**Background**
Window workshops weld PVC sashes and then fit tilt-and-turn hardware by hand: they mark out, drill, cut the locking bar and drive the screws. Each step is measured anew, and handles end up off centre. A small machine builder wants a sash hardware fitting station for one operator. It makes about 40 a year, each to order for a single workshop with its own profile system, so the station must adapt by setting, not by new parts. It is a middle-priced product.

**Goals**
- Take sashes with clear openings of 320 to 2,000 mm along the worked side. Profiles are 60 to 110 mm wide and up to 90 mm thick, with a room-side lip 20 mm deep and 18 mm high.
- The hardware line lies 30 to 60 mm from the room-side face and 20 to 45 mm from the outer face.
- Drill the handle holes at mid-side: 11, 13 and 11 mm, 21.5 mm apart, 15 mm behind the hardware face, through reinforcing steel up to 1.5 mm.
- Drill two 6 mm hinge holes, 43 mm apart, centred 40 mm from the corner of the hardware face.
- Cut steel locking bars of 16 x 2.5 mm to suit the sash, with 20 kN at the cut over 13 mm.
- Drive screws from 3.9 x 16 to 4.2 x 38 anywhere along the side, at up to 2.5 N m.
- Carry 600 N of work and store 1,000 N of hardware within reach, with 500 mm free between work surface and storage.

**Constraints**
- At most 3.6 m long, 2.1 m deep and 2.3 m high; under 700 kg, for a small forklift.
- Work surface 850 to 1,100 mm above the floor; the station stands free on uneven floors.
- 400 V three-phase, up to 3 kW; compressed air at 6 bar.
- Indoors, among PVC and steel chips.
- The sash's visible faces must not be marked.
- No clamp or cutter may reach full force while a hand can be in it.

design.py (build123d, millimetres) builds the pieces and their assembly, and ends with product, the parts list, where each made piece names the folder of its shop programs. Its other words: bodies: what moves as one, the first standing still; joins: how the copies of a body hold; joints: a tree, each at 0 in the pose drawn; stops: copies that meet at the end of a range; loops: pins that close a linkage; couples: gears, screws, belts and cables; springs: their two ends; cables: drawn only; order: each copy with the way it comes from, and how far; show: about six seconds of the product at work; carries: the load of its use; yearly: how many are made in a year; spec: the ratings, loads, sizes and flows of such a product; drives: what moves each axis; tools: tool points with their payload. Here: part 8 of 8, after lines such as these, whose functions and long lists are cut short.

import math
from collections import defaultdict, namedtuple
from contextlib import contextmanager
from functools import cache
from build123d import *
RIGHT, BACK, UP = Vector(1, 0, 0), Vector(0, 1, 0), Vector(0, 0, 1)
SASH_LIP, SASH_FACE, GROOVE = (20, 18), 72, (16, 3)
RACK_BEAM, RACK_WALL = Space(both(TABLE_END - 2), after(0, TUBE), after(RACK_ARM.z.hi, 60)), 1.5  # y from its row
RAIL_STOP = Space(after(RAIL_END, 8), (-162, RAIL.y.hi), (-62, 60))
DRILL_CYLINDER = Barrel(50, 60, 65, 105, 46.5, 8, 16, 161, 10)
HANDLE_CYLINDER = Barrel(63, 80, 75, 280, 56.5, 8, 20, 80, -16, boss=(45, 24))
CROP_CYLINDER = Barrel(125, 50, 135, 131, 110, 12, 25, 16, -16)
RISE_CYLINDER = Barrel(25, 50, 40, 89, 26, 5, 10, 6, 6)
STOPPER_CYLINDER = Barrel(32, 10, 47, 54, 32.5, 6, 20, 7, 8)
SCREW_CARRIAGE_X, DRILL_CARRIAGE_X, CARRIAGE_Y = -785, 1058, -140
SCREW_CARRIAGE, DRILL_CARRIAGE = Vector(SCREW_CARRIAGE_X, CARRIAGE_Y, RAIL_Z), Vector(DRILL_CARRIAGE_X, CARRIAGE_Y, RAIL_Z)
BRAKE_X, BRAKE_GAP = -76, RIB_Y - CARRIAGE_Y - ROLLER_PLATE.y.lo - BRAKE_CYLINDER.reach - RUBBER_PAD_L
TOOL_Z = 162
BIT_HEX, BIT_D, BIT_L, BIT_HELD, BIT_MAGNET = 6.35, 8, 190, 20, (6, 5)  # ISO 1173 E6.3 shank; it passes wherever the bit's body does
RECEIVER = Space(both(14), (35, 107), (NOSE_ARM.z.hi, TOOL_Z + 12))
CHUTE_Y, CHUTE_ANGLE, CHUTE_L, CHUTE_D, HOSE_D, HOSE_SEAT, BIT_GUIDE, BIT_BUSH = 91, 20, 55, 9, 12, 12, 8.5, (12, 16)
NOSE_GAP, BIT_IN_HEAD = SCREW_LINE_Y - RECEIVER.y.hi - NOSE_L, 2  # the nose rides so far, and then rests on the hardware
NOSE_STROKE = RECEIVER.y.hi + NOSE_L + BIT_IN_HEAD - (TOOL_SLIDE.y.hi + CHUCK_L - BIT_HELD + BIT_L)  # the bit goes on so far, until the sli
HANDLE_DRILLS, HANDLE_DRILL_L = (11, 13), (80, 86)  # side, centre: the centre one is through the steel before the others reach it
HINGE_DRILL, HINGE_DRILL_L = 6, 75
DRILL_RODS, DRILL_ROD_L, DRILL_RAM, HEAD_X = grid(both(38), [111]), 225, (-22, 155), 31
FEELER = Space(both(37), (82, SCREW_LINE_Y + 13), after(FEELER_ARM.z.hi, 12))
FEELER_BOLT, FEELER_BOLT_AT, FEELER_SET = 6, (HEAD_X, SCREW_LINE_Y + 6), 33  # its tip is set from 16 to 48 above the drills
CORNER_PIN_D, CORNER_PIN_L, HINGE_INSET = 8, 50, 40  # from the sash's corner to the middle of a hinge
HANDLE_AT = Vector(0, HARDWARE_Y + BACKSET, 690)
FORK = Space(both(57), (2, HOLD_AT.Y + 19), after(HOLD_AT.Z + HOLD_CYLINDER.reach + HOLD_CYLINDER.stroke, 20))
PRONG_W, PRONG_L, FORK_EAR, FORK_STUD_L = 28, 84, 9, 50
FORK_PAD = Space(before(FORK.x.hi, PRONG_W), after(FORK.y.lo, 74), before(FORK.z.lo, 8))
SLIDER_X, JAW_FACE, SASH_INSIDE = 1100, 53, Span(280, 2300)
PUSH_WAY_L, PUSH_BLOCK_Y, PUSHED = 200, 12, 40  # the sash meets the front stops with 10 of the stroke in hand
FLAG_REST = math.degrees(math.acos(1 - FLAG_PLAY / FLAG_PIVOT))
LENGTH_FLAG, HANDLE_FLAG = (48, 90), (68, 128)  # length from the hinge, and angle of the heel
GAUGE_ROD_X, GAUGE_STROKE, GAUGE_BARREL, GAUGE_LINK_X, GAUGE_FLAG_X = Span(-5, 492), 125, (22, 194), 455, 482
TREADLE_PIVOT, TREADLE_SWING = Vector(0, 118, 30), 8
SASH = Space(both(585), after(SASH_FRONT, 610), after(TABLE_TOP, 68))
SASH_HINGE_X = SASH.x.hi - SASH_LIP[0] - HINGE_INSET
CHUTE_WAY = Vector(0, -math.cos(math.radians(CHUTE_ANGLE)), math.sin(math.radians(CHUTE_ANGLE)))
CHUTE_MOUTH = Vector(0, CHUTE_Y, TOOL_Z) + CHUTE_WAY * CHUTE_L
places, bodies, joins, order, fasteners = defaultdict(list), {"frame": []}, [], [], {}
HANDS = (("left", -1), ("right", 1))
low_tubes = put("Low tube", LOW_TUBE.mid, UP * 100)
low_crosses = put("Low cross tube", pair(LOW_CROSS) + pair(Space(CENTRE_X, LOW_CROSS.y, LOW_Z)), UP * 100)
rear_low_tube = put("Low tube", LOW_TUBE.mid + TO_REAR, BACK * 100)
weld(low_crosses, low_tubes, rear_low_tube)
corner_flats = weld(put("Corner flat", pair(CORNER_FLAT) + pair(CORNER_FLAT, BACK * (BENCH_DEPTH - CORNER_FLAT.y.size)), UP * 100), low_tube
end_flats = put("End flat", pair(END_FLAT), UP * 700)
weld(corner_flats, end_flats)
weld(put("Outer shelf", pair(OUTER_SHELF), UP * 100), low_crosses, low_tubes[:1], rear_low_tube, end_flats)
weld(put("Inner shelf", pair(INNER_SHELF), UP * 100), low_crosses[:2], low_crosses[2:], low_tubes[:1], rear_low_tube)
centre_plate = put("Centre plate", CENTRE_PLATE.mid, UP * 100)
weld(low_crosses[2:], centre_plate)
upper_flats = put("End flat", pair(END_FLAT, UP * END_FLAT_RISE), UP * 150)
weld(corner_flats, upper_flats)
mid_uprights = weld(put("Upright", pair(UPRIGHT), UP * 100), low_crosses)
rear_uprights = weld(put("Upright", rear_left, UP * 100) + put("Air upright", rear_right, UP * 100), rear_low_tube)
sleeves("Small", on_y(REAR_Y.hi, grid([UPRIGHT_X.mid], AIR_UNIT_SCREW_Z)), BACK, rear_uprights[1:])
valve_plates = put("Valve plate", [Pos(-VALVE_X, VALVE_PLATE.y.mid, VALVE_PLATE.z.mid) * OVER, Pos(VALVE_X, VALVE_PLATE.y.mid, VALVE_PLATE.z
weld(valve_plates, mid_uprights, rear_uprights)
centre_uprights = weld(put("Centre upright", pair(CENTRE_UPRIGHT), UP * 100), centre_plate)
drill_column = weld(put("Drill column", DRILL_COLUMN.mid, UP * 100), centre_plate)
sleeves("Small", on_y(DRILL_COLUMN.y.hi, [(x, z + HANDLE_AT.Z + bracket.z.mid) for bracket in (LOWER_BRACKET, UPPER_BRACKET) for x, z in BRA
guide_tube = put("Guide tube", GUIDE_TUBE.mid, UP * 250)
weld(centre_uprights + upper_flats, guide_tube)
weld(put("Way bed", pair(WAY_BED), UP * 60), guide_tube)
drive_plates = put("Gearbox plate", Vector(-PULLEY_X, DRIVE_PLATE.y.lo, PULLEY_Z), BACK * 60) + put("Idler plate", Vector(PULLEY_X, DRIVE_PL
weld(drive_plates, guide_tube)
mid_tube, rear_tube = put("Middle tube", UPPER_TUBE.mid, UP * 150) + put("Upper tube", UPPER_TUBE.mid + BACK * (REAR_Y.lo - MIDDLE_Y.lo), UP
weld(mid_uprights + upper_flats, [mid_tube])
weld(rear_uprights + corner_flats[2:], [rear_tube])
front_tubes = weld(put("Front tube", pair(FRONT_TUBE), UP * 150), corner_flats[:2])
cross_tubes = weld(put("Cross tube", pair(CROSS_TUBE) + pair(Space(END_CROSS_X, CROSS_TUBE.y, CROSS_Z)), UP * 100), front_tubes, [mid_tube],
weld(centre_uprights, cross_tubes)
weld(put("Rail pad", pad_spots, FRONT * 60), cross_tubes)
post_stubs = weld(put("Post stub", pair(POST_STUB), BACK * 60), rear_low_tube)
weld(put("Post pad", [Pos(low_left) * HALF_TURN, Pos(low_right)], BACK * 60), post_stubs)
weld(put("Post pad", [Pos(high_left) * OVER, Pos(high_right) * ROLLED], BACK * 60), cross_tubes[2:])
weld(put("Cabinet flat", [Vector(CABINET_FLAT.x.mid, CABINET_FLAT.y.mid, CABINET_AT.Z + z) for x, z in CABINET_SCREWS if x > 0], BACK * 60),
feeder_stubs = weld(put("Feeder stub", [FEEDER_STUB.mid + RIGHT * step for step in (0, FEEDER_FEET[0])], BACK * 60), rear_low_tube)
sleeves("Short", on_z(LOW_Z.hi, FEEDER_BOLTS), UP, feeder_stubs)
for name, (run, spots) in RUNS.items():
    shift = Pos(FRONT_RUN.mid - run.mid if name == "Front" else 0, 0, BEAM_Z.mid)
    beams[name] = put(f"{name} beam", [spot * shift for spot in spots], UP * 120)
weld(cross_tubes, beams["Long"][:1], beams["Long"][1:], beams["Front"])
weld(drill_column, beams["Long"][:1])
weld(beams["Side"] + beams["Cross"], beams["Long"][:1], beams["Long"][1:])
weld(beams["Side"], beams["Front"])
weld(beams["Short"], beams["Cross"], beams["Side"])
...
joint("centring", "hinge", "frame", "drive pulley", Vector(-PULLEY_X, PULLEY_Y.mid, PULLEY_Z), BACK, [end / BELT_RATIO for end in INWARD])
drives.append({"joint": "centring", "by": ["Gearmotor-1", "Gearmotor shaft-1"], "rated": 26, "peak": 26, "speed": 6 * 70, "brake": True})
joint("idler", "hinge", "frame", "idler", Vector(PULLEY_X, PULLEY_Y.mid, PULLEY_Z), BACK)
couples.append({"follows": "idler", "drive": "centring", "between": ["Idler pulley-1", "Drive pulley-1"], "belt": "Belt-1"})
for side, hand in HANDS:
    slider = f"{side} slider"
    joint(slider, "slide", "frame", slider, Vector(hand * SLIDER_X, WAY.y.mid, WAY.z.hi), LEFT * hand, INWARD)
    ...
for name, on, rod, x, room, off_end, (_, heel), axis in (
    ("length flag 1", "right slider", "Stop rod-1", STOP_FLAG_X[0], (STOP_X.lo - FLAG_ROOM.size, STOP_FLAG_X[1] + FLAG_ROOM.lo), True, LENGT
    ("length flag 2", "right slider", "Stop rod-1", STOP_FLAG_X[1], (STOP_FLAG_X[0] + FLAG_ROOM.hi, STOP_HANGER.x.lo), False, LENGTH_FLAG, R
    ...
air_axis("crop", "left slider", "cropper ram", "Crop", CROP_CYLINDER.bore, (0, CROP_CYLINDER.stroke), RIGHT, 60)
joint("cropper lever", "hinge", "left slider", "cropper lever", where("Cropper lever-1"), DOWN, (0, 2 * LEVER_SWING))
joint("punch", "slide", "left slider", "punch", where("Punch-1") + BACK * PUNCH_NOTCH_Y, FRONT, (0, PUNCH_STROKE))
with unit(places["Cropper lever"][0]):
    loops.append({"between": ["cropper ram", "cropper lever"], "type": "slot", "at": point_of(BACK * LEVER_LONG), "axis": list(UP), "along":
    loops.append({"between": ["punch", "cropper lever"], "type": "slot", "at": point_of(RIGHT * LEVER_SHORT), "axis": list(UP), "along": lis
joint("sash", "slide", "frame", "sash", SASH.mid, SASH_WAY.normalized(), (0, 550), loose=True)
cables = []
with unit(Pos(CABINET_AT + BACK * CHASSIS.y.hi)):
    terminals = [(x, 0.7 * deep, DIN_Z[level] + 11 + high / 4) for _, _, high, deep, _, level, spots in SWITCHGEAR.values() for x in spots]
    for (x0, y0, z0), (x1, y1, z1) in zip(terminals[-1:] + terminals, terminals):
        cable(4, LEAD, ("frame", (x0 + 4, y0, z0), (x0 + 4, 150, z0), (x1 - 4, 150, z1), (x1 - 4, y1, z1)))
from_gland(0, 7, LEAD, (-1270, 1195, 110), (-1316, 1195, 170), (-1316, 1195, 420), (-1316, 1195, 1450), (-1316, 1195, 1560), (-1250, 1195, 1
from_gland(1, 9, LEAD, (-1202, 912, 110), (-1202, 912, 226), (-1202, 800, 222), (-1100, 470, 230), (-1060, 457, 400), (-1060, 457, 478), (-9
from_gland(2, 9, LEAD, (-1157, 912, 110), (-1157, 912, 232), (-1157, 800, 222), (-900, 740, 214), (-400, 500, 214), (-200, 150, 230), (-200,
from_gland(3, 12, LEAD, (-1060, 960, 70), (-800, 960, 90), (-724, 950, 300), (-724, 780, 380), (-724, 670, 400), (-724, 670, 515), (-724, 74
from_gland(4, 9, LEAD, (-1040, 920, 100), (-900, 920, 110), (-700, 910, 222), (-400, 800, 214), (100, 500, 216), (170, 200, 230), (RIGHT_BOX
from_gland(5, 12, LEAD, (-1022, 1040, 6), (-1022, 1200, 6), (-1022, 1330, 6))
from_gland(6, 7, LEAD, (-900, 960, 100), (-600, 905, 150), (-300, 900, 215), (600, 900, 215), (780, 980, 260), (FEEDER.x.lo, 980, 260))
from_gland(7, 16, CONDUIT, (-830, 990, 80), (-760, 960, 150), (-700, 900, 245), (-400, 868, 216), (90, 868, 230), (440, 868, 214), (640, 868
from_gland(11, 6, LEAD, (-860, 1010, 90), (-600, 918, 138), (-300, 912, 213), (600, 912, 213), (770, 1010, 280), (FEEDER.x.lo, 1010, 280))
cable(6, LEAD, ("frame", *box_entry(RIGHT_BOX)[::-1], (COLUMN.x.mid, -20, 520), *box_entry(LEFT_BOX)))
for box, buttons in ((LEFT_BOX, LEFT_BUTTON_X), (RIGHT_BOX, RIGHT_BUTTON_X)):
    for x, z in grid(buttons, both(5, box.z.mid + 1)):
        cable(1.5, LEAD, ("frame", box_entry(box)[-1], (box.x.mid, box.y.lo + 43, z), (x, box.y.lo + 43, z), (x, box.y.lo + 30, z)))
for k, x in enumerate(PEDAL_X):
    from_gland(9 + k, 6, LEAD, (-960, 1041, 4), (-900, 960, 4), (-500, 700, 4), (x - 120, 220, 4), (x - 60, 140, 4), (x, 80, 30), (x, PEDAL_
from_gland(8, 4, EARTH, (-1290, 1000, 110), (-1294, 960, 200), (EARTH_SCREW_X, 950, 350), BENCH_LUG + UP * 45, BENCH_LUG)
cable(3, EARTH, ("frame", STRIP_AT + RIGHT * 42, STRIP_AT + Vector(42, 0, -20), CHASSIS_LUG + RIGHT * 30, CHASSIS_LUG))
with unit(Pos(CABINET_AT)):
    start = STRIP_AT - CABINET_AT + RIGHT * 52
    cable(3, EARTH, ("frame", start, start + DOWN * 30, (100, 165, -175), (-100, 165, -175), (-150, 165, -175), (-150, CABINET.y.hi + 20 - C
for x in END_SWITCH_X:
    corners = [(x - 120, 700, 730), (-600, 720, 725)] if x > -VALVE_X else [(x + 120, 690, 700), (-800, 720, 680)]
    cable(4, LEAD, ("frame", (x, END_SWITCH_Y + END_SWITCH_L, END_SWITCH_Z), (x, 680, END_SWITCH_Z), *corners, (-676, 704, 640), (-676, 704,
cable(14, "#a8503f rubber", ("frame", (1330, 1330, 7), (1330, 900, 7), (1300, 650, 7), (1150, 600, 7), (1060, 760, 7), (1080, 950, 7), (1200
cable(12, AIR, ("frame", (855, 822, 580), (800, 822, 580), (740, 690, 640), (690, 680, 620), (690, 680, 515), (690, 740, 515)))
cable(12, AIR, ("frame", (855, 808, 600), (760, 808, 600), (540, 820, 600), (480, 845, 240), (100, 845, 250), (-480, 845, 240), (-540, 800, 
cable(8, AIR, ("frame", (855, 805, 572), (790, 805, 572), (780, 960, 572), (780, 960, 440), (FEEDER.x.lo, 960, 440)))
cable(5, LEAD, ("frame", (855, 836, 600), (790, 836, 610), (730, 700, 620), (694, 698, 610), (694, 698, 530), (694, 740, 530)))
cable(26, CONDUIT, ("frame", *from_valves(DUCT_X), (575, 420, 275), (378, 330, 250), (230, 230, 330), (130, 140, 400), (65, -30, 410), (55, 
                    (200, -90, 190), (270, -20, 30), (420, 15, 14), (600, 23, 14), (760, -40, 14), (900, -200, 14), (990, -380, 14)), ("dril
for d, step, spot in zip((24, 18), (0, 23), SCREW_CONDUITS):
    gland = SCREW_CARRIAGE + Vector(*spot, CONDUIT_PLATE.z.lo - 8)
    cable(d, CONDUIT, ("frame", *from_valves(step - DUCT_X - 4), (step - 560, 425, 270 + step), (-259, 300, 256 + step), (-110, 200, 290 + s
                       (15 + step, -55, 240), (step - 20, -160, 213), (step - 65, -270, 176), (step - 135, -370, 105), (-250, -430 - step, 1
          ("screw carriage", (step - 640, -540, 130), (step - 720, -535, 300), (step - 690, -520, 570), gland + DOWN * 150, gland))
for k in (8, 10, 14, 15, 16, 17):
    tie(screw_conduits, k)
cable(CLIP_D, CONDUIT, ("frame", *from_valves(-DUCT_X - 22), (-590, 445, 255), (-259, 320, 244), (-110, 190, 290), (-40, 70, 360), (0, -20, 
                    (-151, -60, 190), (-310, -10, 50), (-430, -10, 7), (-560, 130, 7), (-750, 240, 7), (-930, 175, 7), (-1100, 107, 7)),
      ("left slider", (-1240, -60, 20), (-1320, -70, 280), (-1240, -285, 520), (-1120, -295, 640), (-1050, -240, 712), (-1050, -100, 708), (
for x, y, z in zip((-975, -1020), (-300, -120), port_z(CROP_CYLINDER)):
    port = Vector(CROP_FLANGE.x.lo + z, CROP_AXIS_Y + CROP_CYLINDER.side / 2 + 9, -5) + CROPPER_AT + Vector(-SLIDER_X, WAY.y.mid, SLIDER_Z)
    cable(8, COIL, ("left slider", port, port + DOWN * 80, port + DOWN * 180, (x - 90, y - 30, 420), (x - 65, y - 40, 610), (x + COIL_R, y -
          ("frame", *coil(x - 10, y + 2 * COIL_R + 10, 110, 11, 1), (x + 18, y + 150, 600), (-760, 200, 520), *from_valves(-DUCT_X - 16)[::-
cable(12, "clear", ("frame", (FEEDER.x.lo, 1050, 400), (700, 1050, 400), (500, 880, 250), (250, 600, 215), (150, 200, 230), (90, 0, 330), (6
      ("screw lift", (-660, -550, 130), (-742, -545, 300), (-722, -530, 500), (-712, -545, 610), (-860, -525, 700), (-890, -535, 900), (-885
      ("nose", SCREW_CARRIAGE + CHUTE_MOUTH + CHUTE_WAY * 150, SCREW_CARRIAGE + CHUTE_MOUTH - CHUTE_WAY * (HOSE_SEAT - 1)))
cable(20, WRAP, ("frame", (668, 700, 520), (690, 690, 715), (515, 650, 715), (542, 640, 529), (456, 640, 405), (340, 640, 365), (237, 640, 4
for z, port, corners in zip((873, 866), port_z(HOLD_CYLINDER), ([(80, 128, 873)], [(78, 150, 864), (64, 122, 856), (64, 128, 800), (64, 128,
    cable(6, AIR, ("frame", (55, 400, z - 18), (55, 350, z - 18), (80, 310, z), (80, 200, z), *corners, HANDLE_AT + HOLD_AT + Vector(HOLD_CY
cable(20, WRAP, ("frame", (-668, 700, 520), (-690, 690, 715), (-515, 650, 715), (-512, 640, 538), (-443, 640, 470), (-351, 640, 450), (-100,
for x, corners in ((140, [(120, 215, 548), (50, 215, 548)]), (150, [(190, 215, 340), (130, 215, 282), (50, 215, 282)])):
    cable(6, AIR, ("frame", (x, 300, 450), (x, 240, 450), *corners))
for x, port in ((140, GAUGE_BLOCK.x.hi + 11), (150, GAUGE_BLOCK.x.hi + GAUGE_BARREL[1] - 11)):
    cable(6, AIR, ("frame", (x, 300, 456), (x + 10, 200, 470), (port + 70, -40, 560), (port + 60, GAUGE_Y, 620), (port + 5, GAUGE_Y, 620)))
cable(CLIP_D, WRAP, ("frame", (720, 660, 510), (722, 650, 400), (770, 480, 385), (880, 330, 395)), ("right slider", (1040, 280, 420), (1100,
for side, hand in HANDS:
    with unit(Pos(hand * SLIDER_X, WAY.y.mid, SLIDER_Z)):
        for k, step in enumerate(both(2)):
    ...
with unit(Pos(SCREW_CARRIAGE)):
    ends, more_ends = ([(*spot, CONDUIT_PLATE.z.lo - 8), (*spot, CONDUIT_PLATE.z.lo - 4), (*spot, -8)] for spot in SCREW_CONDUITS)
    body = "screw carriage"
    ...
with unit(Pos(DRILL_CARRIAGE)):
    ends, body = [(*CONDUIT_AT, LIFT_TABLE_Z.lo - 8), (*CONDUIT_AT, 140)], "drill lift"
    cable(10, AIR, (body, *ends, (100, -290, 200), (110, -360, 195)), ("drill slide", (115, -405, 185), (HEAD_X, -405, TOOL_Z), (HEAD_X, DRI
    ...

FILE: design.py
# ---------------------------------------------------------------- at work

CLAMPED = (SLIDER_X - JAW_FACE - SASH.x.hi + SASH_FACE) / BELT_RATIO
PRESSED = HANDLE_AT.Z + FORK_PAD.z.lo - SASH.z.hi
SCREWED = NOSE_GAP + NOSE_STROKE
show = [
    {"move": {"centring": CLAMPED + 70, "handle stop": -GAUGE_STROKE, "length flag 1 flip": LENGTH_FLAG[1] + FLAG_REST, "screw height": LIFT.lo, "drill height": 30}, "seconds": 0.9},
    {"move": {"left pedal": TREADLE_SWING, **{f"{side} {axis}": kind.stroke for side, _ in HANDS for axis, kind in (("jaw lift", RISE_CYLINDER), ("front stop", STOPPER_CYLINDER))},
              "drill travel": -300, "screw travel": 200}, "seconds": 0.4},
    {"move": {"left pedal": 0, "centring": CLAMPED, "left push": PUSHED, "right push": PUSHED, "drill travel": SASH_HINGE_X - HEAD_X - DRILL_CARRIAGE_X, "screw travel": 380}, "seconds": 0.6},
    {"move": {"hold-down": PRESSED, "screw height": 0, "drill height": 0, "left corner pin": FEELER_SET + TOOL_Z - FEELER.z.hi + CORNER_PIN_L, "drill brake": BRAKE_GAP, "screw brake": BRAKE_GAP}, "seconds": 0.4},
    {"move": {"handle feed": HANDLE_CYLINDER.stroke, "handle spindle": 1080, "right pedal": TREADLE_SWING, "crop": CROP_CYLINDER.stroke}, "seconds": 0.7},
    {"move": {"handle feed": 0, "handle spindle": 1800, "right pedal": 0, "crop": 0, "drill feed": DRILL_CYLINDER.stroke, "hinge spindle": 1080}, "seconds": 0.7},
    {"move": {"drill feed": 0, "hinge spindle": 1800, "screw feed": NOSE_GAP, "bit": 360}, "seconds": 0.4},
    {"move": {"screw feed": SCREWED, "nose": -NOSE_STROKE, "bit": 1440, "drill brake": 0, "drill height": 30, "left corner pin": 0}, "seconds": 0.4},
    {"move": {"screw feed": NOSE_GAP, "nose": 0}, "seconds": 0.2},
    {"move": {"screw feed": 0, "screw brake": 0}, "seconds": 0.1},
    {"move": {"screw travel": 980, "drill travel": 0}, "seconds": 0.7},
    {"move": {"screw brake": BRAKE_GAP, "screw feed": NOSE_GAP, "bit": 1800}, "seconds": 0.1},
    {"move": {"screw feed": SCREWED, "nose": -NOSE_STROKE, "bit": 2880}, "seconds": 0.4},
    {"move": {"screw feed": NOSE_GAP, "nose": 0}, "seconds": 0.2},
    {"move": {"screw feed": 0, "screw brake": 0, "hold-down": 0}, "seconds": 0.3},
]


def tool_point(piece, length):
    """The tools carry no more than a screw; the sash lies on the table."""
    return {"on": f"{piece}-1", "at": list((places[piece][0] * Pos(0, 0, length)).position), "payload_kg": 0.01}

product = {
    "name": "Sash hardware fitting station",
    "yearly": 40,
    "pieces": pieces,
    "bodies": bodies,
    "joins": joins,
    "joints": joints,
    "drives": drives,
    "couples": couples,
    "stops": stops,
    "loops": loops,
    "springs": springs,
    "cables": cables,
    "order": order,
    "show": show,
    "tools": [tool_point("Bit", BIT_L), tool_point("Hinge drill", HINGE_DRILL_L), tool_point("Handle centre drill", HANDLE_DRILL_L[1])],
    "carries": [{"on": ["Front strip-1", "Front strip-2", "Long strip-1", "Mid strip-1"], "newtons": 600}, {"on": ["Tier sheet-1", "Tier sheet-2", "Tier sheet-3"], "newtons": 1000}],
    "spec": {
        "grams": 525000,
        "volts": 400,
        "watts": 3000,
        "size": [2 * (RAIL_STOP.x.hi + 8), None, RACK_BEAM.z.hi],
        "work": [{"drive": "crop", "by": "fluid", "out": "punch", "travel": 13, "newtons": 20000, "rated": 7360}],
        "loads": [
            {"on": "Fork-1", "newtons": 1750, "way": list(UP), "at": list(HANDLE_AT + Vector(FORK.x.hi - PRONG_W / 2, FORK.y.lo + 8, FORK.z.lo))},
            {"on": "Feeler pad-1", "newtons": 500, "way": list(UP)},
            {"on": "Jaw pad-2", "newtons": 820, "way": list(RIGHT)},
            {"on": "Grip-1", "newtons": 300, "way": list(RIGHT)},
        ],
        "flows": [{"of": "air", "bar": 6, "in": list(SCREW_CARRIAGE + CHUTE_MOUTH - CHUTE_WAY * HOSE_SEAT), "out": list(SCREW_CARRIAGE + Vector(0, RECEIVER.y.hi, TOOL_Z)), "bore": CHUTE_D - 1}],
    },
}
